**Hand-over after the visit: suction pool cleaner**

The customer supplies accessories to a large maker of liner pool kits. That maker reopens prices every year, so ours must be a cheap product to build, and cost outranks nearly everything except returns. They want 60,000 a year.

They need a motorless suction-side cleaner. It hangs on a hose from the skimmer, and the filter pump's suction both moves it and carries the dirt away. Owners are families who won't read instructions.

What it has to do:
- Run on pumps of 5,000 litres an hour or more, with suction up to 0.4 bar.
- Clean floors and climb walls, down to 2.5 m of water.
- Swallow leaves, grit and twigs as thick as a pencil.
- Pass between ladder rails: no wider than 450 mm on the floor. It must not park itself in corners or wind up its hose.
- Weigh no more than 1.5 kg with its first short length of hose.
- Survive being hauled out by the hose with a 100 N pull.
- Let the owner clear a clog without tools.

It lives in chlorinated water, sand and full sun. It must not scratch the liner or leave rust stains; stained liners are what the pool maker gets claims for.

The hose is standard 38 mm sectional pool hose, 34 mm at the bottom of its grooves, which repeat every 4.4 mm. Its cuffs take a push-in end tapering from 38 to 37 mm. We supply the first short length; the customer packs the rest.

We are a plastics moulder with our own small assembly benches. We have no unscrewing moulds and won't buy any for this. Bench hands are scarce in spring, when all the orders come, so nothing that needs long fiddling or a row of screws.

# The design

## What the pump gives and what a wall asks

5,000 l/h is 1.39 l/s. It must move the cleaner, hold it down and carry the dirt.

With its leader hose the sunk cleaner should weigh about 1.8 N. At an assumed friction of 0.4, a wall asks 1.8 / 0.4 = 4.5 N of hold-down. When the flow is stopped, the full 0.4 bar acts inside. The other hard load is the 100 N haul on the hose.

## Choices

| Question | Option | Verdict |
|---|---|---|
| Drive | Turbine and gears | At most 0.4 bar × 1.39 l/s = 56 W, and a tenth of that would do, but wheel and shafts stand among leaves and sand |
| | Rigid flapper | Simple, but its hinge wears in grit |
| | **Soft tube that snaps shut** | One moving piece, no pivot |
| Skirt | Stiff, 5 mm off the floor | About 4 N of hold-down by estimate: too little for a wall |
| | **Soft disc, rim close to the floor** | About 14 N by estimate |
| Hose swivel | Plain washer | 40 N × 0.2 × 21 mm = 0.17 N m |
| | **Ball bearing** | 40 N × 0.01 × 21 mm = 0.01 N m |
| Access | Split body with screws | Needs a tool and bench time |
| | **Hand nut, insides pull out** | No tool |

## A waist that shuts itself

The diaphragm is a silicone tube, 145 mm long and 48 mm wide, flattened to an opening of 43 × 9 mm. There the water runs at 1.39 l/s / 304 mm² = 4.6 m/s, against 3.0 m/s at the inner tube's outlet. That puts the waist 0.06 bar lower, before losses. The chamber round it is joined to the hose's suction, so the waist shuts and the halted water jolts the cleaner on. Suction in the chamber then opens it again. The chamber breathes through 75 mm² of ports, which should give about 4 pulses a second.

Nine millimetres passes a pencil. A wider waist would slow the water and weaken the snap.

## Keeping hold of the floor

The TPU disc is a shallow cone, 8 mm off the floor at its hub and 1 mm at the notches. Its fingers lie on the floor. Thirty-six fins take it over ledges. Across the fins it measures 401 mm.

Dirt comes in two ways. Grit goes under the foot through slots of 7 × 24 × 5.5 + 32 × 8.2 = 1,190 mm². Leaves come over the disc into a window at the back of the neck, 108 mm round the arc and 13 mm high.

The disc's 98 mm hole runs on a 97 mm neck with water as lubricant. The 108 mm sole keeps it on, so the hub stretches 10 % at assembly.

## Standing upright, turning away

The barrel leans back 45°, so the hose trails. A sealed float 155 mm above the floor and about 100 g of zinc low at the rear right the head as it sinks. A 64 g weight on the hose gives the trim. Free to click from groove to groove, it would be the owner's to set, which families who read no instructions won't do. So an open PP clip in a hose groove at each end locks it at our bench.

A 268 mm hoop on three spokes clips to the hose and rolls along walls and ladders. Its hub rib lies in a hose groove, so it turns but cannot slide.

## The swivel and the haul

There are three free axes: disc, swivel and deflector. None has a motor. A jolt gives only an estimated 5 to 10 N of thrust, so the swivel must turn easily.

Suction pushes the outer tube in with 0.04 N/mm² × π × 17.65² = 39 N, or 3.3 N on each of twelve acetal balls. A bush and the nut's lip guide the tube about 45 mm apart. There is no seal: about 4 % of the flow, by estimate, enters through the bush and rinses the bearing.

A haul runs from the cuff's lip, which hooks 0.5 mm deep behind the spigot's shoulder, through the tube's flange and a thrust washer into ten ribs in the nut. The shut waist adds 0.04 × π × 20.8² = 54 N, say 55 N. The thread then carries 155 N on two turns with 0.7 mm of overlap: 155 / 234 mm² = 0.7 MPa.

Without unscrewing moulds, the nut's thread must strip off its core. At 0.9 mm deep it stretches the PP by 0.9 / 26.3 = 3.4 %; a 2 mm thread would ask 8 %. The neck's thread forms in the two mould halves.

## Pieces

| Pieces | Material | Process | What that asks of the shape |
|---|---|---|---|
| Body, shroud, outer tube | ASA, for the sun | Injection | Parted on the centre plane; long drafted cores |
| Inlet plate, float halves, pod caps, teardrops | ASA | Injection | Same plastic as their neighbours, for cement or weld |
| Disc, foot | TPU, soft on liners | Injection | Foot's lip strips off the core once two slides are drawn |
| Nut, inner tube, deflector, two weight stops | PP | Injection | Shallow thread; inner tube's cores meet midway |
| Cartridge | ABS, shaded inside the body | Injection | Slots open across the parting |
| Race washer, tube race, thrust washer, two cage rings, compression and retaining rings | Acetal | Injection | No seam on the ball tracks |
| Diaphragm | Silicone | Pressed round two cores | Cores meet in the waist and are stripped out |
| Ballast, hose weight | Zinc, which leaves no rust | Die casting | Ballast slotted to even its walls; hose weight painted |
| Balls, foam pad, LDPE leader hose | – | Bought | – |

There are no cables.

## At the bench and at the poolside

1. Close the float through its loop and the ballast pod through its eye by ultrasonic welding, and leak test both at 0.3 bar.
2. Weld the teardrops to the body; cement on the shroud and inlet plate.
3. Build the cassette: diaphragm, retaining ring, inner tube, compression ring, cartridge.
4. Build the swivel into the nut, where the race washer snaps in and holds it together.
5. Drop in the cassette and tighten the nut by hand.
6. Slide the weight to its groove on the hose, and clip on its two stops and the deflector.
7. Stretch on foot and disc; push on the hose.

No screw is used. To clear a clog the owner undoes the nut, which takes the whole swivel with it. The 48.4 mm cassette then pulls out through the 48.8 mm neck.

## Check against the brief

- **5,000 l/h, 0.4 bar:** to be tested, pulse rate first.
- **Floor and walls:** to be tested; 14 N estimated against 4.5 N. On rough floors the rim lifts and most of that margin goes. A 5 mm gap leaves about 4 N, too little on a wall, so the fingers must be softened if they don't follow a liner's folds.
- **2.5 m of water:** that is 0.25 bar, so the 0.3 bar leak test on every unit covers the tightness of float and pod; running at that depth is to be tested.
- **Leaves, grit, pencil-thick twigs:** the narrowest gap on the twigs' way is 9 mm; leaves, grit and long stiff twigs are to be tested.
- **450 mm wide:** met, 401 mm.
- **Corners and hose twist:** to be tested.
- **1.5 kg:** estimated 1.35 kg, to be weighed.
- **100 N haul:** to be tested; the cuff should hold about 180 N, but only with the lip as drawn, which the hose's maker has yet to confirm.
- **Clog without tools:** no tool is needed, but the cassette has only 0.2 mm round it in the neck; pulling it out with sand in that gap is to be tested.
- **Liner and rust:** soft TPU below and no iron; wear is to be tested.
- **38 mm hose:** met, spigot 38 to 37 mm.
- **Chlorine, sand and sun:** to be tested, first on the PP nut, deflector and weight stops, which stand the sun less well than ASA and need a UV-stabilised grade, and on the acetal bearing, which chlorine attacks.
- **No unscrewing moulds, no screws:** met.
- **Little bench work:** to be timed; twelve loose balls and two leak tests are the slow steps.
- **Cost:** not costed; pieces, moulds and bench time have to be priced at 60,000 a year before any mould is ordered.

Two weak spots remain. With the pump off, the weight acts 165 mm behind the foot's centre, on fingers too soft to carry it. The floating hose must help, and for that the hose weight must sit in the right groove. This need is still missed: the model locks the weight in a groove that no trial has confirmed. Before release, pool trials with the full hose, down to 2.5 m, have to find the right one. The swivel also depends on its 0.6 mm end play. Jolts of 5 to 10 N can't work it against the 39 N of full suction, though at 0.1 bar, with 10 N, the hardest can. If moulding tolerances use it up, the swivel binds and the hose winds up. Their sum through nut, races, balls, flange and washer is still to be worked out, and the thrust washer thinned if it exceeds 0.6 mm.

design.py (build123d, millimetres) builds the pieces and their assembly, and ends with product, the parts list, where each made piece names the folder of its shop programs. Its other words: bodies: what moves as one, the first standing still; joins: how the copies of a body hold; joints: a tree, each at 0 in the pose drawn; holds_by: the pair that keeps a setting, or hand, or load; flexible: thin and springy; couples: gears, screws, belts and cables; order: each copy with the way it comes from, and how far; show: about six seconds of the product at work; planet: wheels on a carrier; limbs: a latch, tab or flap that bends as part of its piece; yearly: how many are made in a year; spec: the ratings, loads, sizes and flows of such a product; lead: screwed in along its way. Part 1 of 2:

FILE: design.py
"""Suction pool cleaner with a diaphragm drive. In its own frame the nose points to -x, and the hose leaves toward +x."""

import functools
import math

from build123d import *


class Curve(tuple):
    """Points that a smooth closed outline runs through."""


# ---------------------------------------------------------------- sizes
DRAFT = 1.0                     # degrees, on ribs, pockets and flanges
GATE_FLAT = 0.5                 # on a rim that lies close in its seat: it sinks the gate's vestige
HEADING = 90
TILT = 45                       # the barrel's axis to the floor
AXIS_Z, FLOOR_Z = 32, -3        # in the head's frame: where that axis crosses the foot's, and the floor
BARREL = Pos(0, 0, AXIS_Z) * Rot(0, 90 - TILT, 0)   # z runs up the barrel, +x is its belly; sizes named _S lie along it
UPRIGHT = BARREL.inverse()      # the head's frame, seen from the barrel

# Finned disc
DISC_R, FINGER_R, NOTCH_R, SLIT_R = 200, 184, 152, 144
DISC_WEB, DISC_BORE_R, DISC_HUB_R = 2.8, 49, 61
DISC_HUB_Z = (5.2, 9.5)
# The web's underside (height, radius): a shallow cone, 8 mm high at the foot, whose rim and fingers lie close to the floor and keep the suction in.
# Suction draws it down onto its runners; at each pulse it springs up, and lets sand under.
RIM_Z = FLOOR_Z + 1             # at the notches
DISC_ARCH = ((DISC_HUB_Z[0], DISC_HUB_R), (2.8, 88), (RIM_Z, NOTCH_R - 2), (FLOOR_Z, FINGER_R - 6))
FINS, FIN_HIGH, FIN_THICK, FINGER_TIP = 36, 27, 2.8, 7
FIN_TOP_Z = FLOOR_Z + FIN_HIGH
FIN = ((NOTCH_R - 5, RIM_Z + 2.4), (FINGER_R - 6, FLOOR_Z + 1), (FINGER_R - 1.3, FLOOR_Z + 1), (DISC_R + 5.8, FIN_TOP_Z + 4.9, 2.4))     # radius, height, corner
RUNNERS, RUNNER_R, RUNNER_THICK, RUNNER_HIGH = 12, (92, 133), 1.8, 1.5
HOLE_GROUPS, BIG_HOLE_D, BIG_HOLE_R, SMALL_HOLE_D = 6, 9, 76, 5.5
SMALL_HOLES = ((90, 0), (112, 0), (135, -10), (135, 10))    # radius, angle
DISC_TURN = -6

# Foot
BUMPER_FLAT, BUMPER_Z, LIP_FLAT = 60, (26, 35), 49.5            # the flats are measured from the centre
BUMPER_EDGE = (4.5, 2)
NECK_R, NECK_WALL = 48.5, 2.5
SOLE_R, SOLE_TOP_Z, MOUTH_R = 54, DISC_HUB_Z[0] - 0.4, 44
SOLE_SLOTS, SOLE_SLOT, REAR_SLOT = 8, (24, 5.5), (32, 8.2)  # wide, high: 1,190 mm2 in all
WINDOW_ANGLE, SILL_Z, STRAP_X = 132, 13, 44                 # the neck is open behind, 108 x 13, for leaves and twigs
TAB_WIDE, TAB_Z, TAB_WALL = 15, DISC_HUB_Z[1] + 0.7, 2.3

# Body
FLANGE_FLAT, FLANGE_Z, FLANGE_SQUEEZE = 56, (28.5, 32.2), 0.9
GATE_CHAMFER = 0.9              # under the flange's rear edge: the gate's vestige lies in it, clear of every seat
BODY_R, BODY_WAIST = 32.8, (31.9, 88)
NUT_S, SEAM_GAP = 171, 0.4      # the seam between shroud and nut
NECK_S = (166.5, 181)
NECK_TOP_S = NECK_S[1]
# A moulded knuckle thread, 54 x 4, two turns, with 1.2 mm of axial room for grit
# It is shallow, so that the nut strips off its core and need not be unscrewed from it
THREAD_ROOT_R, THREAD_DEEP, THREAD_PITCH, THREAD_CREST, THREAD_FLANK, THREAD_PLAY = 26.1, 0.9, 4, 0.9, 35, 0.2
THREAD_R = THREAD_ROOT_R + THREAD_DEEP
NUT_BORE_R = THREAD_R + THREAD_PLAY
NECK_BORE_R, PLATE_SEAT = 24.4, (29.6, 35)                  # the cassette passes through the neck
BODY_BORE = ((30.5, -60), PLATE_SEAT, (28.7, PLATE_SEAT[1]), (26.3, 160), (NECK_BORE_R + 0.15, 168), (NECK_BORE_R, NECK_TOP_S))
BODY_BLEND, CEMENT = 1.2, 0.1   # the barrel's blend into the flange; the bond line of solvent cement
KEY_WIDE, KEY_S = 2.4, (36, 43)
TEARDROP = ((-13, 33.5, 0.8), (-1, 46, 20), (18.5, 50.5, 7.5), (14.5, 33.5, 2))    # side view: x, z, corner radius
TEARDROP_SUNK, TEARDROP_PROUD = 1, 0.7
PEG_D, PEGS = 3, ((0, 38.5), (10, 41))
PEG_DIRECTOR_R = 2.5                                        # an energy director rings each peg
GRIP_RIDGES, GRIP_SLANT = ((-5.5, 37, 9), (-2.5, 39.6, 15), (0.5, 42, 14), (3.5, 44.3, 11.5), (7, 46.3, 7.5)), -17      # front end x, z, length

# Shroud
SHROUD_R, SHROUD_WALL, SHROUD_PLAY = ((33.8, 30), (30.8, NUT_S)), 2, 0.2
SHROUD_LIP_R, HEM_GAP, HEM_BEAD = NUT_BORE_R + CEMENT, 0.5, (0.9, 4)    # the lip sits on the body's shoulder, so the hem may stand clear
HEM = ((-60, 46), (-13, 31.5, 12), (-3, 27, 5.5), (7, 55, 60), (29, 81.5, 8), (60, 88))  # lower edge: across, along, radius
WING = {                        # along the barrel: root, crest, hollow, second crest, hip (across, out, radius)
    26: ((-21, 22, 1), (-8.5, 51, 4.5), (6, 42.5, 9), (15, 44.5, 4), (35, 30, 5)),
    84: ((-14, 25, 1), (-6.5, 41.5, 3.5), (3, 36, 6), (10.5, 38.5, 3), (29.5, 27, 5)),
    91: ((-13, 25, 1), (-6.3, 40.3, 3.2), (2.5, 35, 6), (8.5, 36.6, 2.6), (16, 22, 4)),
    120: ((-11, 25, 1), (-5.6, 35.3, 2.4), (-0.5, 32.6, 4), (3.2, 33.4, 2.4), (9, 24, 3)),
    142: ((-8, 27, 1), (-5, 31.4, 1), (-3.5, 30.6, 1), (-2, 30.8, 1), (2, 26, 1)),
}
WEB, FLANGE = 2.4, 2.4          # the arm's and bracket's middle web and edge flanges
SPINE = ((52, 160, 7.8), (62, 160, 9.5), (72, 159.3, 13.5), (82, 157.6, 20), (92, 154.8, 28), (103, 150.7, 33), (114, 145.2, 34),
         (124, 139, 31.5), (133, 131.5, 25), (141, 122.5, 15.5), (147.3, 110, 10), (152, 94, 8), (154.2, 76, 8),
         (154.7, 59, 9.5), (154.2, 45, 12), (153, 35, 14))      # band and rear flange: x, z, half width
ARM = ((44, 169.8, 3.5, 7.4), (54, 168.7, 4.2, 7.9), (64, 167, 4.4, 9.6), (74, 164.8, 4.8, 14), (88, 161.2, 5.5, 23))  # x, top z, half widths
ARM_POCKETS = (((53, 161.2, 1), (62, 161.1, 1), (61, 165.8, 1), (46.5, 167.8, 0.7), (50.8, 164.4, 6)),
               ((63.8, 161, 1), (71, 160.4, 1), (70.3, 163.9, 1), (62.8, 165.5, 1)),
               ((72.8, 160.2, 0.8), (81, 158.8, 0.8), (83, 160.9, 0.7), (72.1, 163.5, 0.8)))
ARM_WEB = ((51, 147.5, 0.5), (73, 147.5, 0.5), (83, 158.5, 0.5), (53.5, 160, 0.5))
ARM_HEEL = ((48, 145.4, 5), (56, 147.6, 4), (63, 148.2, 4.5), (71.5, 147, 7))
LOOP = Curve(((-15, 145.5), (-10, 153), (4, 161), (22, 165.5), (39, 166), (49, 161), (50.5, 152), (43, 144), (27, 139), (8, 137.5), (-4, 138), (-12, 140.5)))   # the float's eye
LOOP_CREST = Curve(((-21.5, 146), (-14, 156.5), (2.5, 165.2), (21.5, 170), (40, 170.2), (52, 164), (54, 151), (45, 141), (28, 135.6), (8, 134), (-5.5, 134.8), (-16, 138.5)))
LOOP_HALF, LOOP_LAND = 7.5, 1.8
BRACKET = ((84.3, 71.8, 0.3), (96, 52, 0.5), (152.5, 33, 0.5), (155, 84, 60), (143, 120, 10), (135, 128, 0.5), (110, 101, 0.5))
UPPER_WINDOW = ((116.5, 99, 6), (119.5, 84, 40), (128.5, 67.5, 12), (143, 68, 11), (151.3, 84, 18), (151.5, 98, 40), (139, 125, 1.5))
LOWER_WINDOW = ((87, 68.5, 1), (99, 52.5, 12), (130, 46.3, 20), (148.5, 38, 1), (146.5, 45, 14), (100.5, 80.5, 1.5))
POD = ((83, 71, 0.5), (91.5, 37, 70), (106, 10, 23), (133.5, 5, 22), (149.5, 23.5, 30), (154.8, 36.3, 2), (130, 47, 40), (99.5, 52.5, 18), (86, 71, 0.5))
POD_EYE = Curve(((103, 42.5), (98.6, 36), (100.5, 25), (107, 15), (118, 9.8), (130, 10), (136, 15.5), (135, 25), (129, 35.5), (117, 41.5)))
POD_POCKETS = (((86.2, 67.5, 0.7), (93.3, 37.5, 20), (97, 27, 0.6), (96.5, 38, 9), (100.5, 43.8, 1), (98.8, 50.6, 1.2), (95, 54.8, 10)),
               ((102, 44.6, 0.9), (106, 46, 4), (111.5, 45, 0.9), (110.8, 48.8, 0.9), (100.6, 50.7, 0.9)),
               ((113.3, 44.5, 0.9), (123.4, 40.6, 0.9), (122.6, 46.3, 0.9), (112.6, 48.4, 0.9)),
               ((125.2, 39.7, 0.9), (131.3, 35.3, 0.9), (133, 43.4, 0.9), (124.4, 46, 0.9)),
               ((132.8, 33.4, 1.5), (137, 24, 14), (138.3, 13, 0.7), (147.8, 24.5, 25), (152.2, 35.2, 1.2), (134.9, 42.6, 1.2)))
POD_HALF, POD_SEAT, POD_LEDGE = 19.5, 17.5, 0.8
POD_CENTRE, POD_CHEEK = (113, 27), ((29, POD_HALF + 0.2), (44, 13.5), (62, 10))     # its sides fall away: radius, half width

# Float, pod caps and ballast
FLOAT_HALF, FLOAT_WALL, FLOAT_CENTRE = 24.5, 2, (22, 152)
CAP_HALF, CAP_WALL, SEAT_PLAY = 20.4, 2, 0.2
FLOAT_SHOULDER, CAP_SHOULDER = LOOP_HALF + SEAT_PLAY, POD_SEAT + SEAT_PLAY
# Each left piece is a cup through its eye, each right one a lid, whose seam lies within 6 mm of the welding horn; both are leak tested at 0.3 bar
FLOAT_SEAM, CAP_SEAM = FLOAT_SHOULDER - 2.5, CAP_SHOULDER - 2.5
WELD_STEP, WELD_LAND, DIRECTOR = 1.2, 1, (0.4, 0.6)         # locating step; the land, and its energy director: high, wide
BALLAST_PLAY, BALLAST_SLOT, BALLAST_SLANT = 0.1, (2.3, 24, 8), 38       # two cored slots: wide, long, apart
PAD_D, PAD_THICK, PAD_FITTED = 16, 3, 2     # a foam pad keeps the ballast home in its taper
BALLAST_CENTRE = (117, 26)

# Nut and swivel
NUT_TOP_S, NUT_R = 228, (31, 27.1, 21.7)
FLUTES, FLUTE_ANGLE = 20, (10.5, 14)                        # across the floor, across the top
FLUTE = ((0.7, 174), (0.8, 184), (1.1, 199), (1, 212), (0.6, 220), (-0.1, 226))     # deep, along the barrel
NUT_LIP_S, NUT_RIB, NUT_ROOM_R, NUT_CATCH = 222, 1.5, 24.3, 0.4
NUT_CATCHES, NUT_CATCH_ANGLE = 2, 25                        # short and opposite, so that the nut springs oval over the race washer
SWIVEL_PLAY, BUSH_PLAY, END_PLAY = 0.2, 0.15, 0.6
BALLS, BALL_D, BALL_CIRCLE_R = 12, 3.969, 20.95
TRACK_R, TRACK_DEEP = 0.6 * BALL_D, 0.45                    # grooved acetal races: 42 MPa under the 40 N of full suction
BEARING_R, CAGE_THICK, CAGE_PEG_D = (18, 23.9), 1.2, 1.8
CAGE_SHEAR, CAGE_PILOT = (0.3, 0.6), 0.4                    # each peg's shear joint: over its hole, deep; the pilot beyond it
HEAD_R, HEAD_THICK = 25.7, 2                                # the cartridge's flange, which the nut clamps on the neck
RACE_R, RACE_THICK, BUSH_WALL, TUBE_RACE_THICK = 25.55, 3.2, 1.9, 2.5
TUBE_FLANGE_R, TUBE_FLANGE_THICK, WASHER_THICK = BEARING_R[1] - 0.5, 2.8, 3
RACE_S = NECK_TOP_S + HEAD_THICK
RACE_SEAT_S = RACE_S + RACE_THICK
BALL_S = RACE_SEAT_S - TRACK_DEEP + BALL_D / 2
TUBE_RACE_S = BALL_S + BALL_D / 2 - TRACK_DEEP
TUBE_FLANGE_S = TUBE_RACE_S + TUBE_RACE_THICK
THRUST_WASHER_S = TUBE_FLANGE_S + TUBE_FLANGE_THICK
THRUST_SEAT_S = THRUST_WASHER_S + WASHER_THICK + END_PLAY
TUBE_R, JOURNAL_R, TUBE_S, SEAM_FLAT = 17.5, 19.2, (172.5, 339), 0.2
TAIL = ((TUBE_R, TUBE_S[0]), (TUBE_R + 0.25, TUBE_FLANGE_S))
TUBE_BORE = ((15.9, TUBE_S[0]), (14.5, 316), (16.1, 321), (16.4, TUBE_S[1]))

# Cassette: cartridge, diaphragm and inner tube, which pull out of the top as one when the nut is off
INNER_R, INNER_S, INNER_BORE_R = 13.5, (145, 337), (12.1, 11.2)
INNER_GROOVES, INNER_GROOVE_PITCH, INNER_GROOVE, LUG_R, LUG_S = 14, 2.5, (0.5, 1.3), 14.2, (305, 314)
GROOVE_S = [INNER_S[0] + 3 + k * INNER_GROOVE_PITCH for k in range(INNER_GROOVES)]
CARTRIDGE_R, CARTRIDGE_WALL, MOUTH_RING_S = NECK_BORE_R - 0.2, 1.9, (27, 30)
LEDGE_S, LEDGE = 169, 0.8
CARTRIDGE_BORE = ((19.4, MOUTH_RING_S[1]), (20.3, 42), (CARTRIDGE_R - CARTRIDGE_WALL - LEDGE, LEDGE_S))
FOLD_SLOT, FOLD_SLOT_S = 20, (47, 145)                      # the waist's folds spread through these, to R25.4 when it shuts
RING_THICK, RING_HUB, RING_SLIT, RING_RIB_S = 2, (15.8, 3.5), 1.5, GROOVE_S[8] - 0.05
RING_PORTS, RING_PORT_R, RING_PORT_ANGLE = 4, 14.6, 60      # 75 mm2 with the slit, which sets about 4 pulses a second
BUSH_S = LEDGE_S + RING_THICK + 0.4
SOCKET_R, SOCKET_S, PLATE_WALL, PLATE_RIM = 20.8, (18.5, 25.5), 2, 9
DIAPHRAGM_S, DIAPHRAGM_LONG, DIAPHRAGM_WIDE, DIAPHRAGM_WALL = 20, 145, 48, 2
WAIST = ((12, 14.5, 14.5), (27, 15.5, 13), (44, 19, 8.5), (61, 21.3, 5.2), (78, 21.5, 4.5), (94, 20, 6.3), (109, 15.6, 10.2), (122, 12.2, 12.2))
MOUTH_GROOVE_R, OUTLET_GROOVE_R, OUTLET_GROOVE = 17, 16.2, (131, 138)
SEAL_RIBS, SEAL_SQUEEZE = (1.4, 3.6), 0.7                   # two ribs round the mouth seal in the inlet plate
OUTLET_RIBS, OUTLET_RIB_PITCH = 5, 5
WALL_HALF, WALL_SHUT = 12, 5        # the part of each flat wall that swings in, and by how many degrees

# Hose: 38 mm (1.5 inch) sectional pool hose, whose cuff takes a 38 to 37 mm taper
HOSE_R, HOSE_ROOT_R, HOSE_BORE_R, HOSE_PITCH = 19, 17, 15.8, 4.4
CUFF_S, CUFF_R, SPIGOT_R, SPIGOT_S = (315, 340), 21, (19, 18.5), 318.5
CUFF_GRIP, CUFF_CATCH, SHOULDER_ANGLE = 0.1, 0.5, 35        # the cuff's lip drops behind the spigot: on with 90 N, holds 180 N
HOSE_RUN = ((22, 8), (44, 0), (22, 18), (66, 0), (140.8, -43), (79.2, 0))    # length, degrees by which it rises
HOSE_END = 25
DEFLECTOR_AT, WEIGHT_AT = 10.5 * HOSE_PITCH, 70.5 * HOSE_PITCH     # along the hose, from the cuff
# With this weight of 64 g the sunk cleaner weighs 1.8 N, 165 mm behind the foot's centre and so within the fingers
WEIGHT_R, WEIGHT_LONG, WEIGHT_BORE_R = 24.8, 28, 22
WEIGHT_RIBS, WEIGHT_RIB, WEIGHT_CATCH = 6, 1.2, 0.4
STOP_AT, STOP_PLAY = 4 * HOSE_PITCH, 0.3                    # a stop's groove, from the weight's middle; the gap between them

# Deflector
HOOP_R, HOOP_HIGH, HOOP_INNER_R = 134, 8.5, 128.6
ARCH = ((21, 6), (40, 7), (58, 13), (76, 21), (95, 25), (112, 22), (125, 13), (133, 1.5))   # top of a spoke: radius, height
ARCH_THICK, SPOKES, SPOKE_HALF, SPOKE_FLARE, SPOKE_RIB = 2.6, 3, (6, 8.5), 32, (2, 6)
HUB_R, HUB_BORE_R, HUB_Z, HUB_MID, HUB_GAP = 23.4, 19.3, (-13, 21), 4.5, 28
DEFLECTOR_TURN = -46


# ---------------------------------------------------------------- sketches and sections
def lean(depth, angle=DRAFT):
    """What a drafted wall leans over that depth."""
    return depth * math.tan(math.radians(angle))


def between(rows, at):
    """The size at a station, from rows of (size, station)."""
    (a, p), (b, q) = next((pair for pair in zip(rows, rows[1:]) if at <= pair[1][1]), rows[-2:])
    return a + (b - a) * (at - p) / (q - p)


def outline(corners, grow=0.0):
    """A closed outline through corners (x, y) or (x, y, radius), grown outward by grow."""
    points = [Vector(*c[:2]) for c in corners]
    hand = math.copysign(1, sum(a.cross(b).Z for a, b in zip(points, points[1:] + points[:1])))
    if isinstance(corners, Curve):
        curve, steps = Edge.make_spline(points, periodic=True), 3 * len(points)
        spots = [curve @ (k / steps) + (curve % (k / steps)).cross(Vector(0, 0, hand * grow)) for k in range(steps)]
        return Face(Wire([Edge.make_spline(spots, periodic=True, parameters=list(range(steps + 1)))]))
    turns = []
    for k, corner in enumerate(corners):
        come, go = (points[k] - points[k - 1]).normalized(), (points[(k + 1) % len(points)] - points[k]).normalized()
        angle = math.atan2(come.cross(go).Z, come.dot(go))
        out = (come + go).normalized().cross(Vector(0, 0, hand))
        side = math.copysign(1, angle * hand)
        radius = max(corner[2] + side * grow, 0.2) if len(corner) > 2 else 0
        tip, reach = points[k] + out * (grow / math.cos(angle / 2)), radius * abs(math.tan(angle / 2))
        turns.append((tip - come * reach, tip - out * (side * radius * (1 / math.cos(angle / 2) - 1)), tip + go * reach, radius))
    edges = []
    for (start, crown, end, radius), following in zip(turns, turns[1:] + turns[:1]):
        if radius:
            edges.append(Edge.make_three_point_arc(start, crown, end))
        edges.append(Edge.make_line(end, following[0]))
    return Face(Wire(edges))


def profile(corners):
    """A half section (radius, height) to revolve about z."""
    return Plane.XZ * outline(corners)


def level(corners, z, grow=0.0):
    """An outline seen from above, at height z."""
    return Pos(0, 0, z) * outline(corners, grow)


def side(corners, y, grow=0.0):
    """An outline seen from the side (x, z), at y."""
    return Pos(0, y, 0) * (Plane.XZ * outline(corners, grow))


def ruled(*sections):
    return Solid.make_loft([s.outer_wire() for s in sections], ruled=True)


def slab(corners, half, grow=0.0, slope=DRAFT):
    """A side outline, half wide each way from the centre plane and drafted from it; a negative slope makes a window."""
    return ruled(*(side(corners, y, grow - lean(abs(y), slope)) for y in (-half, 0, half)))


def pocket(corners, floor, top):
    """A drafted pocket from y = floor out to y = top."""
    return ruled(side(corners, floor, -lean(abs(top - floor), DRAFT * 0.6)), side(corners, top))


def flange(rows, thick=FLANGE):
    """A drafted strip across the centre plane, along rows of (x, z, half width)."""
    points, sections = [Vector(x, 0, z) for x, z, _ in rows], []
    for k, (_, _, half) in enumerate(rows):
        way = points[min(k + 1, len(rows) - 1)] - points[max(k - 1, 0)]
        edge = thick / 2 - lean(half, DRAFT * 0.7)
        shape = outline(((0, -thick / 2), (half, -edge), (half, edge), (0, thick / 2), (-half, edge), (-half, -edge)))
        sections.append((Plane(points[k], x_dir=(0, 1, 0), z_dir=way) * shape).outer_wire())
    return Solid.make_loft(sections)


def thread(root, crest, start):
    """The ridge of the knuckle thread, right-handed, which stands on the radius root and crosses +x at the height start."""
    foot = root - math.copysign(0.3, crest - root)
    half = THREAD_CREST / 2 + lean(abs(crest - foot), THREAD_FLANK)
    section = profile(((foot, -half), (crest, -THREAD_CREST / 2), (crest, THREAD_CREST / 2), (foot, half)))
    with BuildPart() as ridge:
        sweep(section, Edge.make_helix(THREAD_PITCH, 4 * THREAD_PITCH, root), is_frenet=True)
    return Pos(0, 0, start) * ridge.part


def octagon(flat):
    """Corners of an octagon with flats toward the axes, flat from its centre."""
    return [polar(flat / math.cos(math.pi / 8), 22.5 + 45 * k) for k in range(8)]


def polar(radius, angle):
    return radius * math.cos(math.radians(angle)), radius * math.sin(math.radians(angle))


def sector(radius, angle, z):
    """A slice of a circle, centred on +x, at height z."""
    arc = Edge.make_three_point_arc(*((*polar(radius, angle * k / 2), z) for k in (-1, 0, 1)))
    return Face(Wire([Edge.make_line((0, 0, z), arc @ 0), arc, Edge.make_line(arc @ 1, (0, 0, z))]))


def below_hem(grow=0.0):
    """All that lies below the shroud's lower edge."""
    return Solid.extrude(side((*HEM, (HEM[-1][0], -150), (HEM[0][0], -150)), -70, grow), (0, 140, 0))


def sleeve(inset, low, high):
    """The shroud's cone, so far inside its skin."""
    return Pos(0, 0, low) * Solid.make_cone(between(SHROUD_R, low) - inset, between(SHROUD_R, high) - inset, high - low)


def wings(inset=0.0):
    """Both wings as one body; with inset, the room in them."""
    sections = []
    for s, half in list(WING.items())[:-1 if inset else None]:
        belly = (half[-1][0] + 2, 0, 8)
        corners = (*half, belly, *((u, -y, r) for u, y, r in reversed(half)), (half[0][0] - 1, 0, 8))
        sections.append(level(corners, s, -inset))
    return ruled(*sections)


def dome(corners, grow, foot, top):
    """A smooth dome on a side outline, from y = foot to y = top."""
    rim, rings = side(corners, 0, grow).outer_wire(), []
    centre = Vector(FLOAT_CENTRE[0], 0, FLOAT_CENTRE[1])
    for angle in (0, 14, 28, 42, 56, 70, 82):
        size, rise = polar(1, angle)
        size -= 0.2 * rise * (1 - rise)     # draft at the rim
        rings.append(Pos(0, foot + (top - foot) * rise, 0) * rim.scale(size, about=centre))
    return Solid.make_loft(rings)


def hose_place(run):
    """The frame of the hose's centre line so far past the cuff, seen from the barrel."""
    place = Pos(0, 0, CUFF_S[1])
    for length, rise in (*HOSE_RUN, (HOSE_END, 0)):
        part = min(max(run, 0), length)
        if rise:
            radius = length / math.radians(rise)
            place = place * Pos(-radius, 0, 0) * Rot(0, -rise * part / length, 0) * Pos(radius, 0, 0)
        else:
            place = place * Pos(0, 0, part)
        run -= length
    return place


# ---------------------------------------------------------------- foot and disc
def make_disc():
    pitch = 360 / FINS
    star = []
    for k in range(FINS):
        tip = math.degrees(FINGER_TIP / 2 / FINGER_R)
        star += [(*polar(FINGER_R, k * pitch - tip), 2.5), (*polar(FINGER_R, k * pitch + tip), 2.5)]
        star.append((*polar(SLIT_R - 2, (k + 0.5) * pitch), 1) if k % 3 == 1 else (*polar(NOTCH_R - 6, (k + 0.5) * pitch), 3.2))
    with BuildPart() as fin:
        extrude(side(FIN, -FIN_THICK), amount=2 * FIN_THICK, dir=(0, 1, 0))
        top = FIN_THICK / 2 - lean(FIN_HIGH + 2)
        wedge = Plane.YZ * outline(((-FIN_THICK / 2, FLOOR_Z), (FIN_THICK / 2, FLOOR_Z), (top, FIN_TOP_Z + 2), (-top, FIN_TOP_Z + 2)))
        extrude(wedge, amount=DISC_R + 5, dir=(1, 0, 0), mode=Mode.INTERSECT)
    low, high = DISC_HUB_Z
    under = [(r, z) for z, r in DISC_ARCH] + [(DISC_R, FLOOR_Z)]
    with BuildPart() as runner:
        sections = []
        for radius, inset in zip(RUNNER_R, (2, -2)):
            web, half = between(DISC_ARCH, radius), RUNNER_THICK / 2
            sections.append(Face(Wire.make_polygon([(radius + inset, -half, web - RUNNER_HIGH), (radius + inset, half, web - RUNNER_HIGH),
                                                    (radius, half + 0.15, web + 0.5), (radius, -half - 0.15, web + 0.5)])))
        loft(sections, ruled=True)
    with BuildPart() as disc:
        revolve(profile(((DISC_BORE_R + 0.4, low), *under, *((r, z + DISC_WEB) for r, z in under[:0:-1]),
                         (DISC_HUB_R + 0.6, low + DISC_WEB), (DISC_HUB_R, high, 1), (DISC_BORE_R + 0.4, high), (DISC_BORE_R, low + 1))), Axis.Z)
        extrude(level(star, FLOOR_Z - 1), amount=high - FLOOR_Z + 2, dir=(0, 0, 1), mode=Mode.INTERSECT)
        with PolarLocations(0, FINS):
            add(fin.part)
        with PolarLocations(0, RUNNERS, start_angle=180 / RUNNERS):
            add(runner.part)
        with BuildSketch(Plane.XY.offset(FLOOR_Z)):
            with PolarLocations(BIG_HOLE_R, HOLE_GROUPS, start_angle=180 / HOLE_GROUPS):
                Circle(BIG_HOLE_D / 2)
            for radius, angle in SMALL_HOLES:
                with PolarLocations(radius, HOLE_GROUPS, start_angle=angle):
                    Circle(SMALL_HOLE_D / 2)
        extrude(amount=high - FLOOR_Z, mode=Mode.SUBTRACT)
    return disc.part


def tab_core():
    half, near, far = TAB_WIDE / 2 - TAB_WALL, NECK_R - 0.5, BUMPER_FLAT - TAB_WALL
    core = ((-half, near), (half, near), (half, far, 1), (-half, far, 1))
    return ruled(level(core, FLOOR_Z - 1, 0.2), level(core, BUMPER_Z[0] - 1, -0.3))


def foot_throat():
    """The throat, the groove for the body's flange, and the opening in the lip over it."""
    bore, high = NECK_R - NECK_WALL, BUMPER_Z[1]
    with BuildPart() as throat:
        revolve(profile(((0, SOLE_TOP_Z), (bore - 0.3, SOLE_TOP_Z), (bore, FLANGE_Z[0] + 1), (0, FLANGE_Z[0] + 1))), Axis.Z)
        extrude(level(octagon(FLANGE_FLAT), FLANGE_Z[0]), amount=FLANGE_Z[1] - FLANGE_Z[0] - FLANGE_SQUEEZE, dir=(0, 0, 1))
        add(ruled(*(level(octagon(LIP_FLAT), z, flare) for z, flare in ((FLANGE_Z[0] + 1, 0), (high - 1, 0.1), (high + 0.5, 1.6), (high + 40, 3)))))
    return throat.part


def make_foot():
    low, high = BUMPER_Z
    with BuildPart() as foot:
        extrude(level(octagon(BUMPER_FLAT), low), amount=high - low, dir=(0, 0, 1))
        fillet(foot.faces().sort_by(Axis.Z)[-1].edges(), BUMPER_EDGE[0])
        fillet(foot.faces().sort_by(Axis.Z)[0].edges(), BUMPER_EDGE[1])
        revolve(profile(((0, FLOOR_Z), (SOLE_R - 0.2, FLOOR_Z, 1.2), (SOLE_R, SOLE_TOP_Z - 0.3, 0.8), (NECK_R, SOLE_TOP_Z), (NECK_R, low - 0.4),
                         (NECK_R + 6, low + 0.2), (0, low + 0.2))), Axis.Z)
        # A tab under each side keeps the disc down
        tab = ((-TAB_WIDE / 2, NECK_R - 2), (TAB_WIDE / 2, NECK_R - 2), (TAB_WIDE / 2, BUMPER_FLAT - 0.3, 1), (0, BUMPER_FLAT - 0.1),
               (-TAB_WIDE / 2, BUMPER_FLAT - 0.3, 1))
        with PolarLocations(0, 2):
            add(Solid.extrude(level(tab, TAB_Z), (0, 0, low + 3 - TAB_Z)))
        # It is cored from below, through a gap in the sole
        with PolarLocations(0, 2):
            add(tab_core(), mode=Mode.SUBTRACT)
        revolve(profile(((0, FLOOR_Z - 1), (MOUTH_R + 1, FLOOR_Z - 1), (MOUTH_R, SOLE_TOP_Z - 1.3), (MOUTH_R, SOLE_TOP_Z + 1), (0, SOLE_TOP_Z + 1))), Axis.Z, mode=Mode.SUBTRACT)
        add(foot_throat(), mode=Mode.SUBTRACT)
        # The window behind the tabs; over it the bumper is only a strap round the flange
        edge, half = polar(NECK_R, WINDOW_ANGLE / 2)
        window = ((edge, SILL_Z), (BUMPER_FLAT + 1, SILL_Z), (BUMPER_FLAT + 1, FLANGE_Z[0] + 0.5), (STRAP_X, FLANGE_Z[0] + 0.5, 1), (STRAP_X, low + 0.1, 1.2), (edge, low + 0.1))
        extrude(side(window, 0), amount=half + 15, both=True, mode=Mode.SUBTRACT)
        # Slots in the sole let water and dirt in; the one at the rear is larger
        for k in range(SOLE_SLOTS):
            wide, deep = SOLE_SLOT if k else REAR_SLOT
            slot = Plane.YZ * outline(((-wide / 2 - 0.6, FLOOR_Z - 1), (wide / 2 + 0.6, FLOOR_Z - 1), (wide / 2, FLOOR_Z + deep, 0.8), (-wide / 2, FLOOR_Z + deep, 0.8)))
            add(Rot(0, 0, k * 360 / SOLE_SLOTS) * Solid.extrude(Pos(MOUTH_R - 8, 0, 0) * slot, (SOLE_R - MOUTH_R + 10, 0, 0)), mode=Mode.SUBTRACT)
    return foot.part


# ---------------------------------------------------------------- body, shroud and what they carry
def make_body():
    low, high = FLANGE_Z
    with BuildPart() as plate:
        extrude(level(octagon(FLANGE_FLAT), low), amount=high - low, dir=(0, 0, 1))
        chamfer(plate.faces().sort_by(Axis.Z)[0].edges().sort_by(Axis.X)[-1], GATE_CHAMFER)
        edge = high - lean(FLANGE_FLAT + 1, DRAFT * 0.6)
        roof = Plane.YZ * outline(((-FLANGE_FLAT - 1, low - 1), (FLANGE_FLAT + 1, low - 1), (FLANGE_FLAT + 1, edge), (0, high), (-FLANGE_FLAT - 1, edge)))
        extrude(roof, amount=FLANGE_FLAT + 1, both=True, mode=Mode.INTERSECT)
    with BuildPart() as neck_thread:
        add(thread(THREAD_ROOT_R, THREAD_R, NECK_S[0]))
        revolve(profile(((THREAD_ROOT_R - 0.5, NUT_S - 0.5), (NUT_BORE_R, NUT_S + 1.3), (NUT_BORE_R, NECK_TOP_S - 1.8), (THREAD_ROOT_R - 0.5, NECK_TOP_S - 0.1))),
                Axis.Z, mode=Mode.INTERSECT)
    with BuildPart() as body:
        # The lower barrel ends in a step, just clear of the shroud's hem
        revolve(profile(((0, -50), (BODY_R, -50), (BODY_R, SHROUD_R[0][1]), BODY_WAIST, (0, BODY_WAIST[1]))), Axis.Z)
        add(below_hem(-HEM_GAP), mode=Mode.INTERSECT)
        split(bisect_by=Plane(UPRIGHT * Pos(0, 0, low)))
        add(UPRIGHT * plate.part)
        barrel = body.faces().filter_by(GeomType.CYLINDER).sort_by(SortBy.AREA)[-1]
        fillet([e for e in barrel.edges() if (BARREL * e).bounding_box().max.Z < high + 0.1], BODY_BLEND)
        add(sleeve(SHROUD_WALL + SHROUD_PLAY, SHROUD_R[0][1] - 2, NECK_S[0]))
        # The neck: a land for the shroud's lip, and the thread
        land = NUT_S - 1
        revolve(profile(((0, NECK_S[0] - 1), (NUT_BORE_R, NECK_S[0] - 1), (NUT_BORE_R, land - 0.8), (THREAD_ROOT_R, land),
                         (THREAD_ROOT_R, NECK_TOP_S - 0.3), (THREAD_ROOT_R - 0.3, NECK_TOP_S), (0, NECK_TOP_S))), Axis.Z)
        add(neck_thread.part)
        key = ((-BODY_R - 0.2, KEY_S[0]), (-BODY_R + 2, KEY_S[0]), (-BODY_R + 2, KEY_S[1]), (-BODY_R + 0.6, KEY_S[1]))
        extrude(side(key, 0), amount=KEY_WIDE / 2, both=True)
        revolve(profile(((0, BODY_BORE[0][1]), *BODY_BORE, (0, NECK_TOP_S))), Axis.Z, mode=Mode.SUBTRACT)
        # Recesses and peg holes for the teardrops
        floor = Pos(0, 0, -50) * Solid.make_cylinder(BODY_R - TEARDROP_SUNK, 100)
        for hand in (-1, 1):
            add((UPRIGHT * Solid.extrude(side(TEARDROP, hand * 25, SEAT_PLAY), (0, hand * 12, 0))).cut(floor), mode=Mode.SUBTRACT)
        for x, z in PEGS:
            add(UPRIGHT * Solid.make_cylinder(PEG_D / 2, 4 * BODY_R, Plane((x, -2 * BODY_R, z), z_dir=(0, 1, 0))), mode=Mode.SUBTRACT)
    return body.part


def teardrop(hand):
    skin = lambda radius: BARREL * Pos(0, 0, -50) * Solid.make_cylinder(radius, 100)
    back, (high, wide) = BODY_R - TEARDROP_SUNK, DIRECTOR
    # The ridge is drawn as moulded, and melts into the recess's floor
    with BuildPart() as director:
        section = ((-wide * 0.6, -0.1), (wide * 0.6, -0.1), (0.05, high + 0.05), (-0.05, high + 0.05))
        revolve(profile([(PEG_DIRECTOR_R + out, z) for out, z in section]), Axis.Z)
    with BuildPart() as insert:
        extrude(side(TEARDROP, hand * 25), amount=12, dir=(0, hand, 0))
        split(bisect_by=Plane.XY.offset(TEARDROP[0][1] + GATE_FLAT))
        add(skin(BODY_R + TEARDROP_PROUD), mode=Mode.INTERSECT)
        for x, z, long in GRIP_RIDGES:
            ridge = Pos(x, 0, z) * Rot(0, -GRIP_SLANT, 0) * side(((0, -0.5, 0.4), (long, -0.5, 0.4), (long, 0.5, 0.4), (0, 0.5, 0.4)), hand * 25)
            add(Solid.extrude(ridge, (0, hand * 12, 0)) & skin(BODY_R + TEARDROP_PROUD + 0.3))
        add(skin(back), mode=Mode.SUBTRACT)
        for x, z in PEGS:
            tip = back - 1.7
            add(Solid.make_cylinder(PEG_D / 2 - 0.1, 2.3, Plane((x, hand * tip, z), z_dir=(0, hand, 0))))
            across, _, s = (UPRIGHT * Pos(x, 0, z)).position
            out = hand * math.sqrt(back ** 2 - across ** 2)
            add(BARREL * Plane((across, out, s), z_dir=(-across, -out, 0)).location * director.part)
    return insert.part


def make_left_teardrop():
    return teardrop(-1)


def make_right_teardrop():
    return teardrop(1)


@functools.cache
def float_arm():
    """The loop and its ribbed arm, in the head's frame."""
    sections = []
    for x, top, crest, wide in ARM:
        base = between([(z, along) for along, z, _ in SPINE[:6]], x) + 0.4
        shape = ((-wide + 0.4, base), (wide - 0.4, base), (crest, top - 0.4), (0, top), (-crest, top - 0.4))
        sections.append((Plane.YZ.offset(x) * outline(shape)).outer_wire())
    with BuildPart() as arm:
        add(ruled(side(LOOP, -LOOP_HALF, LOOP_LAND), side(LOOP_CREST, 0), side(LOOP, LOOP_HALF, LOOP_LAND)))
        add(Solid.make_loft(sections))
        add(slab(ARM_WEB, WEB / 2, slope=0))
        add(flange(ARM_HEEL, 2))
        add(slab(((63, 148.2, 0.3), (64.8, 148.2, 0.3), (68.3, 159.5, 0.3), (66.5, 159.5, 0.3)), 4))
        add(slab(LOOP, LOOP_HALF + 2, slope=-DRAFT), mode=Mode.SUBTRACT)
    return arm.part


@functools.cache
def weight_bracket():
    """The rear web with its two windows, and the pod, in the head's frame."""
    section = ((0, POD_CHEEK[0][1]), *POD_CHEEK, *((r, -y) for r, y in reversed(POD_CHEEK)), (0, -POD_CHEEK[0][1]))
    cheeks = Pos(POD_CENTRE[0], 0, POD_CENTRE[1]) * Rot(0, 60, 0) * Solid.revolve(outline(section), 360, Axis.Y)
    with BuildPart() as bracket:
        add(slab(BRACKET, WEB / 2, slope=0))
        add([slab(window, WEB, slope=0) for window in (UPPER_WINDOW, LOWER_WINDOW)], mode=Mode.SUBTRACT)
        add(slab(POD, POD_HALF, slope=DRAFT * 0.7) & cheeks)
        # The pod's eye, with a seat for each cap
        add([Solid.extrude(side(POD_EYE, hand * POD_SEAT), (0, hand * 4, 0)) for hand in (-1, 1)], mode=Mode.SUBTRACT)
        add(slab(POD_EYE, POD_SEAT + 1, -POD_LEDGE - lean(POD_HALF, 0.7), slope=-0.7), mode=Mode.SUBTRACT)
    return bracket.part


def make_shroud():
    low, top = min(WING), NUT_S - SEAM_GAP
    (x0, s0), (x1, s1, _) = HEM[:2]
    slant, (proud, long) = math.atan2(s0 - s1, x1 - x0), HEM_BEAD
    hem = Pos(0, 0, between(((s0, x0), (s1, x1)), 0)) * Rot(0, math.degrees(slant), 0)
    with BuildPart() as bead:
        rims = ((-1, proud), (1.2, proud - 0.1), (long, -0.4))
        loft([hem * Pos(0, 0, s) * Face(Wire([Edge.make_ellipse((SHROUD_R[0][0] + out) / math.cos(slant), SHROUD_R[0][0] + out)])) for s, out in rims], ruled=True)
        split(bisect_by=Plane.YZ.offset(x1 - 2), keep=Keep.BOTTOM)
    with BuildPart() as shroud:
        add(sleeve(0, low, top))
        add(wings())
        add(bead.part)
        # The key's housing, at the front of the hem
        add(Solid.make_cone(3.4, 0.6, 17, Plane((-SHROUD_R[0][0] + 1.2, 0, KEY_S[0] - 1), z_dir=(0.01, 0, 1))))
        add(below_hem(), mode=Mode.SUBTRACT)
        add(UPRIGHT * flange(SPINE))
        add(UPRIGHT * float_arm())
        add(UPRIGHT * weight_bracket())
        add(sleeve(SHROUD_WALL, low - 1, NECK_S[0]), mode=Mode.SUBTRACT)
        revolve(profile(((0, NECK_S[0] - 1), (SHROUD_LIP_R + 0.3, NECK_S[0] - 1), (SHROUD_LIP_R + 0.3, NECK_S[0]), (SHROUD_LIP_R, NECK_S[0] + 0.4), (SHROUD_LIP_R - 0.03, NUT_S), (0, NUT_S))),
                Axis.Z, mode=Mode.SUBTRACT)
        add(Pos(0, 0, -0.5) * wings(SHROUD_WALL), mode=Mode.SUBTRACT)
        keyway = ((-BODY_R - 0.7, KEY_S[0] - 2), (-BODY_R + 3, KEY_S[0] - 2), (-BODY_R + 3, KEY_S[1] + 0.5), (-BODY_R + 0.4, KEY_S[1] + 0.5))
        extrude(side(keyway, 0), amount=KEY_WIDE / 2 + SEAT_PLAY, both=True, mode=Mode.SUBTRACT)
        for hand in (-1, 1):
            add([UPRIGHT * pocket(p, hand * WEB / 2, hand * (POD_HALF + 1)) for p in POD_POCKETS + ARM_POCKETS], mode=Mode.SUBTRACT)
    return shroud.part


def weld_joint(corners, skin, seam, hand):
    """The step that is cut in a cup's rim (hand -1), or its lid's tongue and ridge. The ridge is drawn as moulded, and melts into the cup's land."""
    step, (high, wide) = skin - WELD_LAND, DIRECTOR
    if hand < 0:
        return Solid.extrude(side(corners, seam - WELD_STEP - 0.2, step + 0.05), (0, 2 * WELD_STEP, 0))
    tongue = Solid.extrude(side(corners, seam - WELD_STEP, step - 0.05), (0, WELD_STEP + 0.5, 0))
    middle = skin - WELD_LAND / 2
    ridge = (ruled(side(corners, seam + 0.1, middle + way * wide * 0.6), side(corners, seam - high, middle + way * 0.05)) for way in (1, -1))
    return [tongue, next(ridge).cut(next(ridge))]


def float_half(hand):
    shoulder, deep = hand * FLOAT_SHOULDER, hand * (FLOAT_SHOULDER + 2)
    skin = -SEAT_PLAY - lean(FLOAT_SEAM)
    room = lambda y: skin - FLOAT_WALL - lean(abs(y - FLOAT_SEAM))
    with BuildPart() as half:
        add(dome(LOOP, LOOP_LAND - 0.6, shoulder, hand * FLOAT_HALF))
        add(ruled(side(LOOP, FLOAT_SEAM, skin), side(LOOP, shoulder, skin + lean(abs(shoulder - FLOAT_SEAM)))))
        add(weld_joint(LOOP, skin, FLOAT_SEAM, hand), mode=Mode.SUBTRACT if hand < 0 else Mode.ADD)
        add(ruled(side(LOOP, FLOAT_SEAM - hand * 2, room(FLOAT_SEAM)), side(LOOP, deep, room(deep) - 0.04)), mode=Mode.SUBTRACT)
        add(dome(LOOP, room(deep) - 0.3, deep - hand * 0.1, hand * (FLOAT_HALF - FLOAT_WALL)), mode=Mode.SUBTRACT)
    return half.part


def make_left_float():
    return float_half(-1)


def make_right_float():
    return float_half(1)


POD_DRAFT, POD_DEEP = 0.6, CAP_HALF - 2.2
POD_NECK = -POD_LEDGE - lean(POD_HALF, 0.7) - SEAT_PLAY - lean(CAP_SEAM, POD_DRAFT)     # the caps' skirts at the weld, inside the pod's eye
BALLAST_PARTING = POD_DEEP - PAD_FITTED - 3


def pod_room(y):
    """How far the room in the caps lies inside the pod's eye."""
    return POD_NECK - CAP_WALL - lean(CAP_SEAM - y, POD_DRAFT)


def pod_cap(hand):
    shoulder, deep = hand * CAP_SHOULDER, hand * POD_DEEP
    with BuildPart() as cap:
        add(ruled(*(side(POD_EYE, hand * y, -SEAT_PLAY - inset) for y, inset in ((CAP_SHOULDER, 0), (POD_HALF, 0.05), (CAP_HALF - 0.3, 0.7), (CAP_HALF, 2.5)))))
        split(bisect_by=Plane.XY.offset(cap.part.bounding_box().min.Z + GATE_FLAT))
        add(ruled(side(POD_EYE, CAP_SEAM, POD_NECK), side(POD_EYE, shoulder, POD_NECK + lean(abs(shoulder - CAP_SEAM), POD_DRAFT))))
        add(weld_joint(POD_EYE, POD_NECK, CAP_SEAM, hand), mode=Mode.SUBTRACT if hand < 0 else Mode.ADD)
        mouth = CAP_SEAM - hand * 2
        add(ruled(side(POD_EYE, mouth, pod_room(CAP_SEAM + 2)), side(POD_EYE, deep, pod_room(CAP_SEAM - abs(deep - CAP_SEAM)))), mode=Mode.SUBTRACT)
    return cap.part


def make_left_pod_cap():
    return pod_cap(-1)


def make_right_pod_cap():
    return pod_cap(1)


def make_ballast():
    # Zinc, which leaves no rust stains; it nests in the left cap's taper
    floor, top = -POD_DEEP, POD_DEEP - PAD_FITTED
    wide, long, apart = BALLAST_SLOT
    slot = [(x * long / 2, z * wide / 2, wide / 2 - 0.1) for x, z in ((-1, -1), (1, -1), (1, 1), (-1, 1))]
    with BuildPart() as ballast:
        add(ruled(*(side(POD_EYE, y, pod_room(min(y, BALLAST_PARTING)) - BALLAST_PLAY - inset) for y, inset in ((floor, 0.6), (floor + 0.6, 0), (BALLAST_PARTING, 0), (top, 0.4)))))
        core = ruled(*(side(slot, y, lean(abs(y), 1.5)) for y in (floor - 1, 0, top + 1)))
        for way in (-1, 1):
            add(Pos(BALLAST_CENTRE[0], 0, BALLAST_CENTRE[1]) * Rot(0, BALLAST_SLANT, 0) * Pos(0, 0, way * apart / 2) * core, mode=Mode.SUBTRACT)
    return ballast.part


def make_pad():
    with BuildPart() as pad:
        Cylinder(PAD_D / 2, PAD_THICK, align=(Align.CENTER, Align.CENTER, Align.MIN))
    return pad.part


# ---------------------------------------------------------------- nut and thrust bearing
def nut_bow():
    """The nut's bowed flank."""
    return Edge.make_three_point_arc(*((r, 0, s) for r, s in zip(NUT_R, (NUT_S, (NUT_S + NUT_TOP_S) / 2, NUT_TOP_S))))

def make_nut():
    bow, lip, crest = nut_bow(), JOURNAL_R + SWIVEL_PLAY, NUT_BORE_R - THREAD_DEEP
    with BuildPart() as flute:
        sections = []
        for deep, s in FLUTE:
            radius = (bow @ ((s - NUT_S) / (NUT_TOP_S - NUT_S))).X
            floor, top = (lean(radius, angle / 2) for angle in FLUTE_ANGLE)
            sections.append(level(((radius - deep, -floor), (radius - deep + 1.3, -top), (radius - deep + 1.3, top), (radius - deep, floor)), s))
        loft(sections)
    with BuildPart() as nut_thread:
        # As drawn it is hand-tight: its upper flank bears on the lower flank of the neck's thread
        add(thread(NUT_BORE_R, crest, NECK_S[0] - THREAD_CREST - lean(THREAD_DEEP - THREAD_PLAY, THREAD_FLANK) - 0.02))
        revolve(profile(((NUT_BORE_R + 0.5, NUT_S + 0.1), (NUT_BORE_R + 0.5, NECK_TOP_S - 0.5), (crest - 0.2, NECK_TOP_S - 2.2), (crest - 0.2, NUT_S + 1.8))), Axis.Z, mode=Mode.INTERSECT)
    seat, nose = RACE_R + 0.15, RACE_R - NUT_CATCH
    entry, home = (HEAD_R + 0.2, RACE_S - 0.2), (seat + 0.03, RACE_S + 1.85)
    with BuildPart() as catch:
        revolve(profile((entry, (nose, RACE_S + 1), (nose, RACE_S + 1.3), home, (seat + 1, home[1]), (seat + 1, entry[1]))), Axis.Z, NUT_CATCH_ANGLE)
    with BuildPart() as nut:
        corners = (bow @ 1, (0, 0, NUT_TOP_S), (0, 0, NUT_S), bow @ 0)
        revolve(Face(Wire([bow, *(Edge.make_line(a, b) for a, b in zip(corners, corners[1:]))])), Axis.Z)
        fillet(nut.edges().sort_by(Axis.Z)[-1], 0.8)
        chamfer(nut.edges().sort_by(Axis.Z)[0], 0.4)
        with PolarLocations(0, FLUTES, start_angle=180 / FLUTES):
            add(flute.part, mode=Mode.SUBTRACT)
        # The race washer snaps in behind two catches, up to a shoulder; thread and catches strip off the core
        revolve(profile(((0, NUT_S), (NUT_BORE_R + 0.5, NUT_S), (NUT_BORE_R + 0.08, NUT_S + 0.4), (NUT_BORE_R - 0.08, NECK_TOP_S - 0.6), (HEAD_R + 0.3, NECK_TOP_S + 0.9),
                         entry, home, (seat, RACE_SEAT_S), (NUT_ROOM_R + 0.1, RACE_SEAT_S), (NUT_ROOM_R - 0.1, THRUST_SEAT_S),
                         (lip + 0.9, NUT_LIP_S - 1), (lip + 0.13, NUT_LIP_S), (lip, NUT_TOP_S), (0, NUT_TOP_S))), Axis.Z, mode=Mode.SUBTRACT)
        with PolarLocations(0, NUT_CATCHES, start_angle=90 - NUT_CATCH_ANGLE / 2):
            add(catch.part)
        add(nut_thread.part)
        # Ribs behind the lands take a pull on the hose, through the thrust washer
        rib = lambda s, inner, outer, half: level(((inner, -half), (outer, -half), (outer, half), (inner, half)), s)
        with PolarLocations(0, FLUTES // 2):
            add(ruled(rib(THRUST_SEAT_S, lip + 0.7, NUT_ROOM_R + 0.5, NUT_RIB / 2 - 0.2), rib(NUT_LIP_S - 0.2, lip + 0.4, lip + 1.5, NUT_RIB / 2 + 0.05)))
    return nut.part


def make_cage_ring():
    """Half of the cage, with its middle face at z = 0; the other half is the same ring turned over."""
    pitch, (over, deep) = 360 / BALLS, CAGE_SHEAR
    with BuildPart() as ring:
        revolve(profile(((BEARING_R[0], -CAGE_THICK), (BEARING_R[1], -CAGE_THICK), (BEARING_R[1], 0), (BEARING_R[0], 0))), Axis.Z)
        with PolarLocations(BALL_CIRCLE_R, BALLS):
            Sphere(BALL_D / 2 + 0.1, mode=Mode.SUBTRACT)
        # The pegs are drawn as moulded, and melt into the other half's holes
        with PolarLocations(BALL_CIRCLE_R, BALLS // 2, start_angle=pitch / 2):
            Cylinder((CAGE_PEG_D + over) / 2, deep, align=(Align.CENTER, Align.CENTER, Align.MIN))
            Cylinder(CAGE_PEG_D / 2 - 0.05, deep + CAGE_PILOT, align=(Align.CENTER, Align.CENTER, Align.MIN))
        with PolarLocations(BALL_CIRCLE_R, BALLS // 2, start_angle=-pitch / 2):
            Cylinder(CAGE_PEG_D / 2, 4 * CAGE_THICK, mode=Mode.SUBTRACT)
    return ring.part


def make_ball():
    with BuildPart() as ball:
        Sphere(BALL_D / 2)
    return ball.part


def make_race_washer():
    """The lower race, and in one with it the bush that guides and throttles the outer tube's tail and keeps the compression ring down."""
    bore, rim = TUBE_R + BUSH_PLAY, RACE_R - NUT_CATCH - 0.15
    with BuildPart() as washer:
        revolve(profile(((bore, BUSH_S), (bore + BUSH_WALL - 0.3, BUSH_S), (bore + BUSH_WALL, BUSH_S + 0.5), (bore + BUSH_WALL + 0.15, RACE_S, 0.5),
                         (rim - 0.3, RACE_S), (rim, RACE_S + 0.3), (rim, RACE_S + 1.35), (RACE_R, RACE_S + 1.9), (RACE_R, RACE_SEAT_S - 0.6), (RACE_R - 0.3, RACE_SEAT_S),
                         (bore + 0.5, RACE_SEAT_S), (between(TAIL, RACE_SEAT_S) + BUSH_PLAY, RACE_SEAT_S - 0.4))), Axis.Z)
        with Locations((0, 0, RACE_SEAT_S - TRACK_DEEP + TRACK_R)):
            Torus(BALL_CIRCLE_R, TRACK_R, mode=Mode.SUBTRACT)
        with Locations((RACE_R - GATE_FLAT, 0, RACE_S)):
            Box(1, RACE_R, RACE_THICK, align=(Align.MIN, Align.CENTER, Align.MIN), mode=Mode.SUBTRACT)
    return washer.part


def make_tube_race():
    bore, rim = TAIL[1][0] + BUSH_PLAY, BEARING_R[1]
    with BuildPart() as race:
        revolve(profile(((bore, 0), (rim, 0), (rim, TUBE_RACE_THICK), (bore + 0.4, TUBE_RACE_THICK), (bore, TUBE_RACE_THICK - 0.4))), Axis.Z)
        with Locations((0, 0, TRACK_DEEP - TRACK_R)):
            Torus(BALL_CIRCLE_R, TRACK_R, mode=Mode.SUBTRACT)
    return race.part


def make_thrust_washer():
    with BuildPart() as washer:
        with BuildSketch():
            Circle(BEARING_R[1])
            Circle(JOURNAL_R + SWIVEL_PLAY, mode=Mode.SUBTRACT)
        extrude(amount=WASHER_THICK)
    return washer.part


def make_outer_tube():
    low, high = TUBE_S
    rim, shoulder = TUBE_FLANGE_R, SPIGOT_S - (SPIGOT_R[0] - TUBE_R) / lean(1, SHOULDER_ANGLE)
    with BuildPart() as tube:
        revolve(profile((
            (TUBE_R - 0.5, low), (TUBE_R, low + 1), (*TAIL[1], 0.4), (rim, TUBE_FLANGE_S),
            (rim, THRUST_WASHER_S - 0.2), (JOURNAL_R + SWIVEL_PLAY, THRUST_WASHER_S), (TUBE_R, THRUST_WASHER_S + 0.1, 0.6),
            (TUBE_R, NUT_LIP_S - 1), (JOURNAL_R, NUT_LIP_S + 1), (JOURNAL_R, NUT_TOP_S - 1.5), (TUBE_R, NUT_TOP_S - 0.7),
            (TUBE_R, shoulder), (SPIGOT_R[0], SPIGOT_S), (SPIGOT_R[1], high - 1), (SPIGOT_R[1] - 0.5, high),       # spigot for the 38 mm hose's cuff
            *reversed(TUBE_BORE))), Axis.Z)
        # The tail has no mould seam; on the journal it lies on two flats, clear of the nut's lip
        with Locations((0, 0, NUT_LIP_S)), PolarLocations(JOURNAL_R - SEAM_FLAT, 2):
            Box(1, 10, NUT_TOP_S - NUT_LIP_S, align=(Align.MIN, Align.CENTER, Align.MIN), mode=Mode.SUBTRACT)
    return tube.part


# ---------------------------------------------------------------- cassette
def make_inner_tube():
    low, high = INNER_S
    deep, wide = INNER_GROOVE
    grooves = [corner for s in GROOVE_S for corner in ((INNER_R, s - wide), (INNER_R - deep, s - wide), (INNER_R - deep, s), (INNER_R, s))]
    with BuildPart() as tube:
        revolve(profile(((INNER_BORE_R[0], low), (INNER_R - 0.4, low), (INNER_R, low + 1), *grooves, (INNER_R, high), (INNER_BORE_R[0], high),
                         (INNER_BORE_R[1], (low + high) / 2))), Axis.Z)
        # Lugs centre it in the outer tube, and leave the gap open
        lug = side(((INNER_R - 0.5, LUG_S[0]), (LUG_R, LUG_S[0] + 2), (LUG_R, LUG_S[1] - 2), (INNER_R - 0.5, LUG_S[1])), -1)
        with PolarLocations(0, 4):
            add(Solid.extrude(lug, (0, 2, 0)))
    return tube.part


def make_cartridge():
    """It holds both ends of the diaphragm, and takes the 55 N with which suction pushes on the shut waist to the nut."""
    (low, high), (neck, knee, ledge) = MOUTH_RING_S, CARTRIDGE_BORE
    bore, (first, last) = CARTRIDGE_R - CARTRIDGE_WALL, FOLD_SLOT_S
    with BuildPart() as cartridge:
        revolve(profile((
            (MOUTH_GROOVE_R, low), (neck[0] + 1.2, low + 0.2), (neck[0] + CARTRIDGE_WALL, low + 1.2), (knee[0] + CARTRIDGE_WALL, knee[1]),
            (ledge[0] + CARTRIDGE_WALL, LEDGE_S - 5), (CARTRIDGE_R, LEDGE_S - 1), (CARTRIDGE_R, NECK_TOP_S), (HEAD_R, NECK_TOP_S), (HEAD_R, RACE_S - 0.3), (HEAD_R - 0.3, RACE_S),
            (bore + 0.6, RACE_S), (bore + 0.13, RACE_S - 0.5), (bore, LEDGE_S), ledge, knee, neck, (MOUTH_GROOVE_R + 0.6, high))), Axis.Z)
        slot = ((-FOLD_SLOT / 2, first, 8), (FOLD_SLOT / 2, first, 8), (FOLD_SLOT / 2, last, 8), (-FOLD_SLOT / 2, last, 8))
        with PolarLocations(0, 2):
            add(ruled(*(Plane.YZ.offset(x) * outline(slot, lean(x - 15, 3)) for x in (15, HEAD_R))), mode=Mode.SUBTRACT)
    return cartridge.part


def make_inlet_plate():
    """Cemented against a shoulder in the body; its funnel leads the diaphragm's mouth into the socket."""
    (low, high), (rim, top) = SOCKET_S, (PLATE_SEAT[0] - CEMENT, PLATE_SEAT[1])
    inner = rim - PLATE_WALL
    with BuildPart() as plate:
        revolve(profile(((SOCKET_R, low), (SOCKET_R + PLATE_WALL, low), (SOCKET_R + PLATE_WALL + 0.1, high - 0.8, 1), (inner - 0.1, top - 4.5, 0.4), (inner + 0.1, top - PLATE_RIM),
                         (rim, top - PLATE_RIM), (rim - 0.12, top - 0.3), (rim - 0.35, top), (inner + 1, top), (SOCKET_R + 0.12, high, 2))), Axis.Z)
    return plate.part


def waist(grow):
    """The diaphragm's flattened length: its bore, or with grow its skin."""
    return Solid.make_loft([Wire([Edge.make_ellipse(a + grow + 0.01, b + grow, Plane.XY.offset(z))]) for z, a, b in WAIST])


def make_diaphragm():
    (start, mouth, _), (end, outlet, _) = WAIST[0], WAIST[-1]
    low, high = (s - DIAPHRAGM_S for s in MOUTH_RING_S)
    socket, grip = INNER_S[0] - DIAPHRAGM_S, INNER_R - 0.28
    with BuildPart() as diaphragm:
        add(waist(DIAPHRAGM_WALL))
        # A bead along each fold, and ribs that keep the outlet side from closing
        edge = ((17, 36), (DIAPHRAGM_WIDE / 2 + 0.2, 54, 30), (DIAPHRAGM_WIDE / 2 + 0.2, 90, 30), (15, end + 2))
        extrude(side((*edge, *((-c[0], *c[1:]) for c in reversed(edge))), 0), amount=1.4, both=True)
        for k in range(OUTLET_RIBS):
            x = (k - OUTLET_RIBS // 2) * OUTLET_RIB_PITCH
            top = math.sqrt((OUTLET_GROOVE_R - 0.5) ** 2 - x * x)
            rib = ((-4, 88), (4, 88), (top, 100, 6), (top, end + 2), (-top, end + 2), (-top, 100, 6))
            extrude(Plane.YZ.offset(x) * outline(rib), amount=0.9, both=True)
        add(waist(0), mode=Mode.SUBTRACT)
        with Locations((0, 0, end)):
            Cylinder(outlet + 0.5, 4, align=(Align.CENTER, Align.CENTER, Align.MIN), mode=Mode.SUBTRACT)
        # The mouth, ribbed for the inlet plate and grooved for the cartridge
        rim, groove = SOCKET_R - 0.2, MOUTH_GROOVE_R + 0.5
        ribs = [corner for z in SEAL_RIBS for corner in ((rim, z - 1), (SOCKET_R + SEAL_SQUEEZE, z), (SOCKET_R + SEAL_SQUEEZE, z + 0.3), (rim, z + 0.9))]
        revolve(profile(((mouth + 2.5, 0, 2), (rim - 0.5, 0), *ribs, (rim, low), (groove, low), (groove, high), (groove + 1.3, high), (groove + 1.3, high + 1.2),
                         (mouth + DIAPHRAGM_WALL + 0.4, start), (mouth - 0.2, start), (mouth, 4, 5))), Axis.Z)
        # The outlet, grooved for the retaining ring
        a, b = OUTLET_GROOVE
        revolve(profile(((outlet - 0.2, end), (OUTLET_GROOVE_R, end), (OUTLET_GROOVE_R + 1.4, a - 3), (OUTLET_GROOVE_R + 1.4, a), (OUTLET_GROOVE_R, a),
                         (OUTLET_GROOVE_R, b), (OUTLET_GROOVE_R + 1.4, b), (OUTLET_GROOVE_R + 1.4, b + 3), (OUTLET_GROOVE_R, DIAPHRAGM_LONG),
                         (grip + 0.8, DIAPHRAGM_LONG), (grip, DIAPHRAGM_LONG - 1.5), (grip, socket), (outlet - 0.2, socket))), Axis.Z)
    return diaphragm.part


def make_retaining_ring():
    long, bore = OUTLET_GROOVE[1] - OUTLET_GROOVE[0] - 0.4, OUTLET_GROOVE_R - 0.35
    with BuildPart() as ring:
        revolve(profile(((bore + 0.6, 0), (bore + 2.3, 0), (bore + 2.2, long), (bore + 0.6, long), (bore, long - 0.6), (bore + 0.08, 0.6))), Axis.Z)
    return ring.part
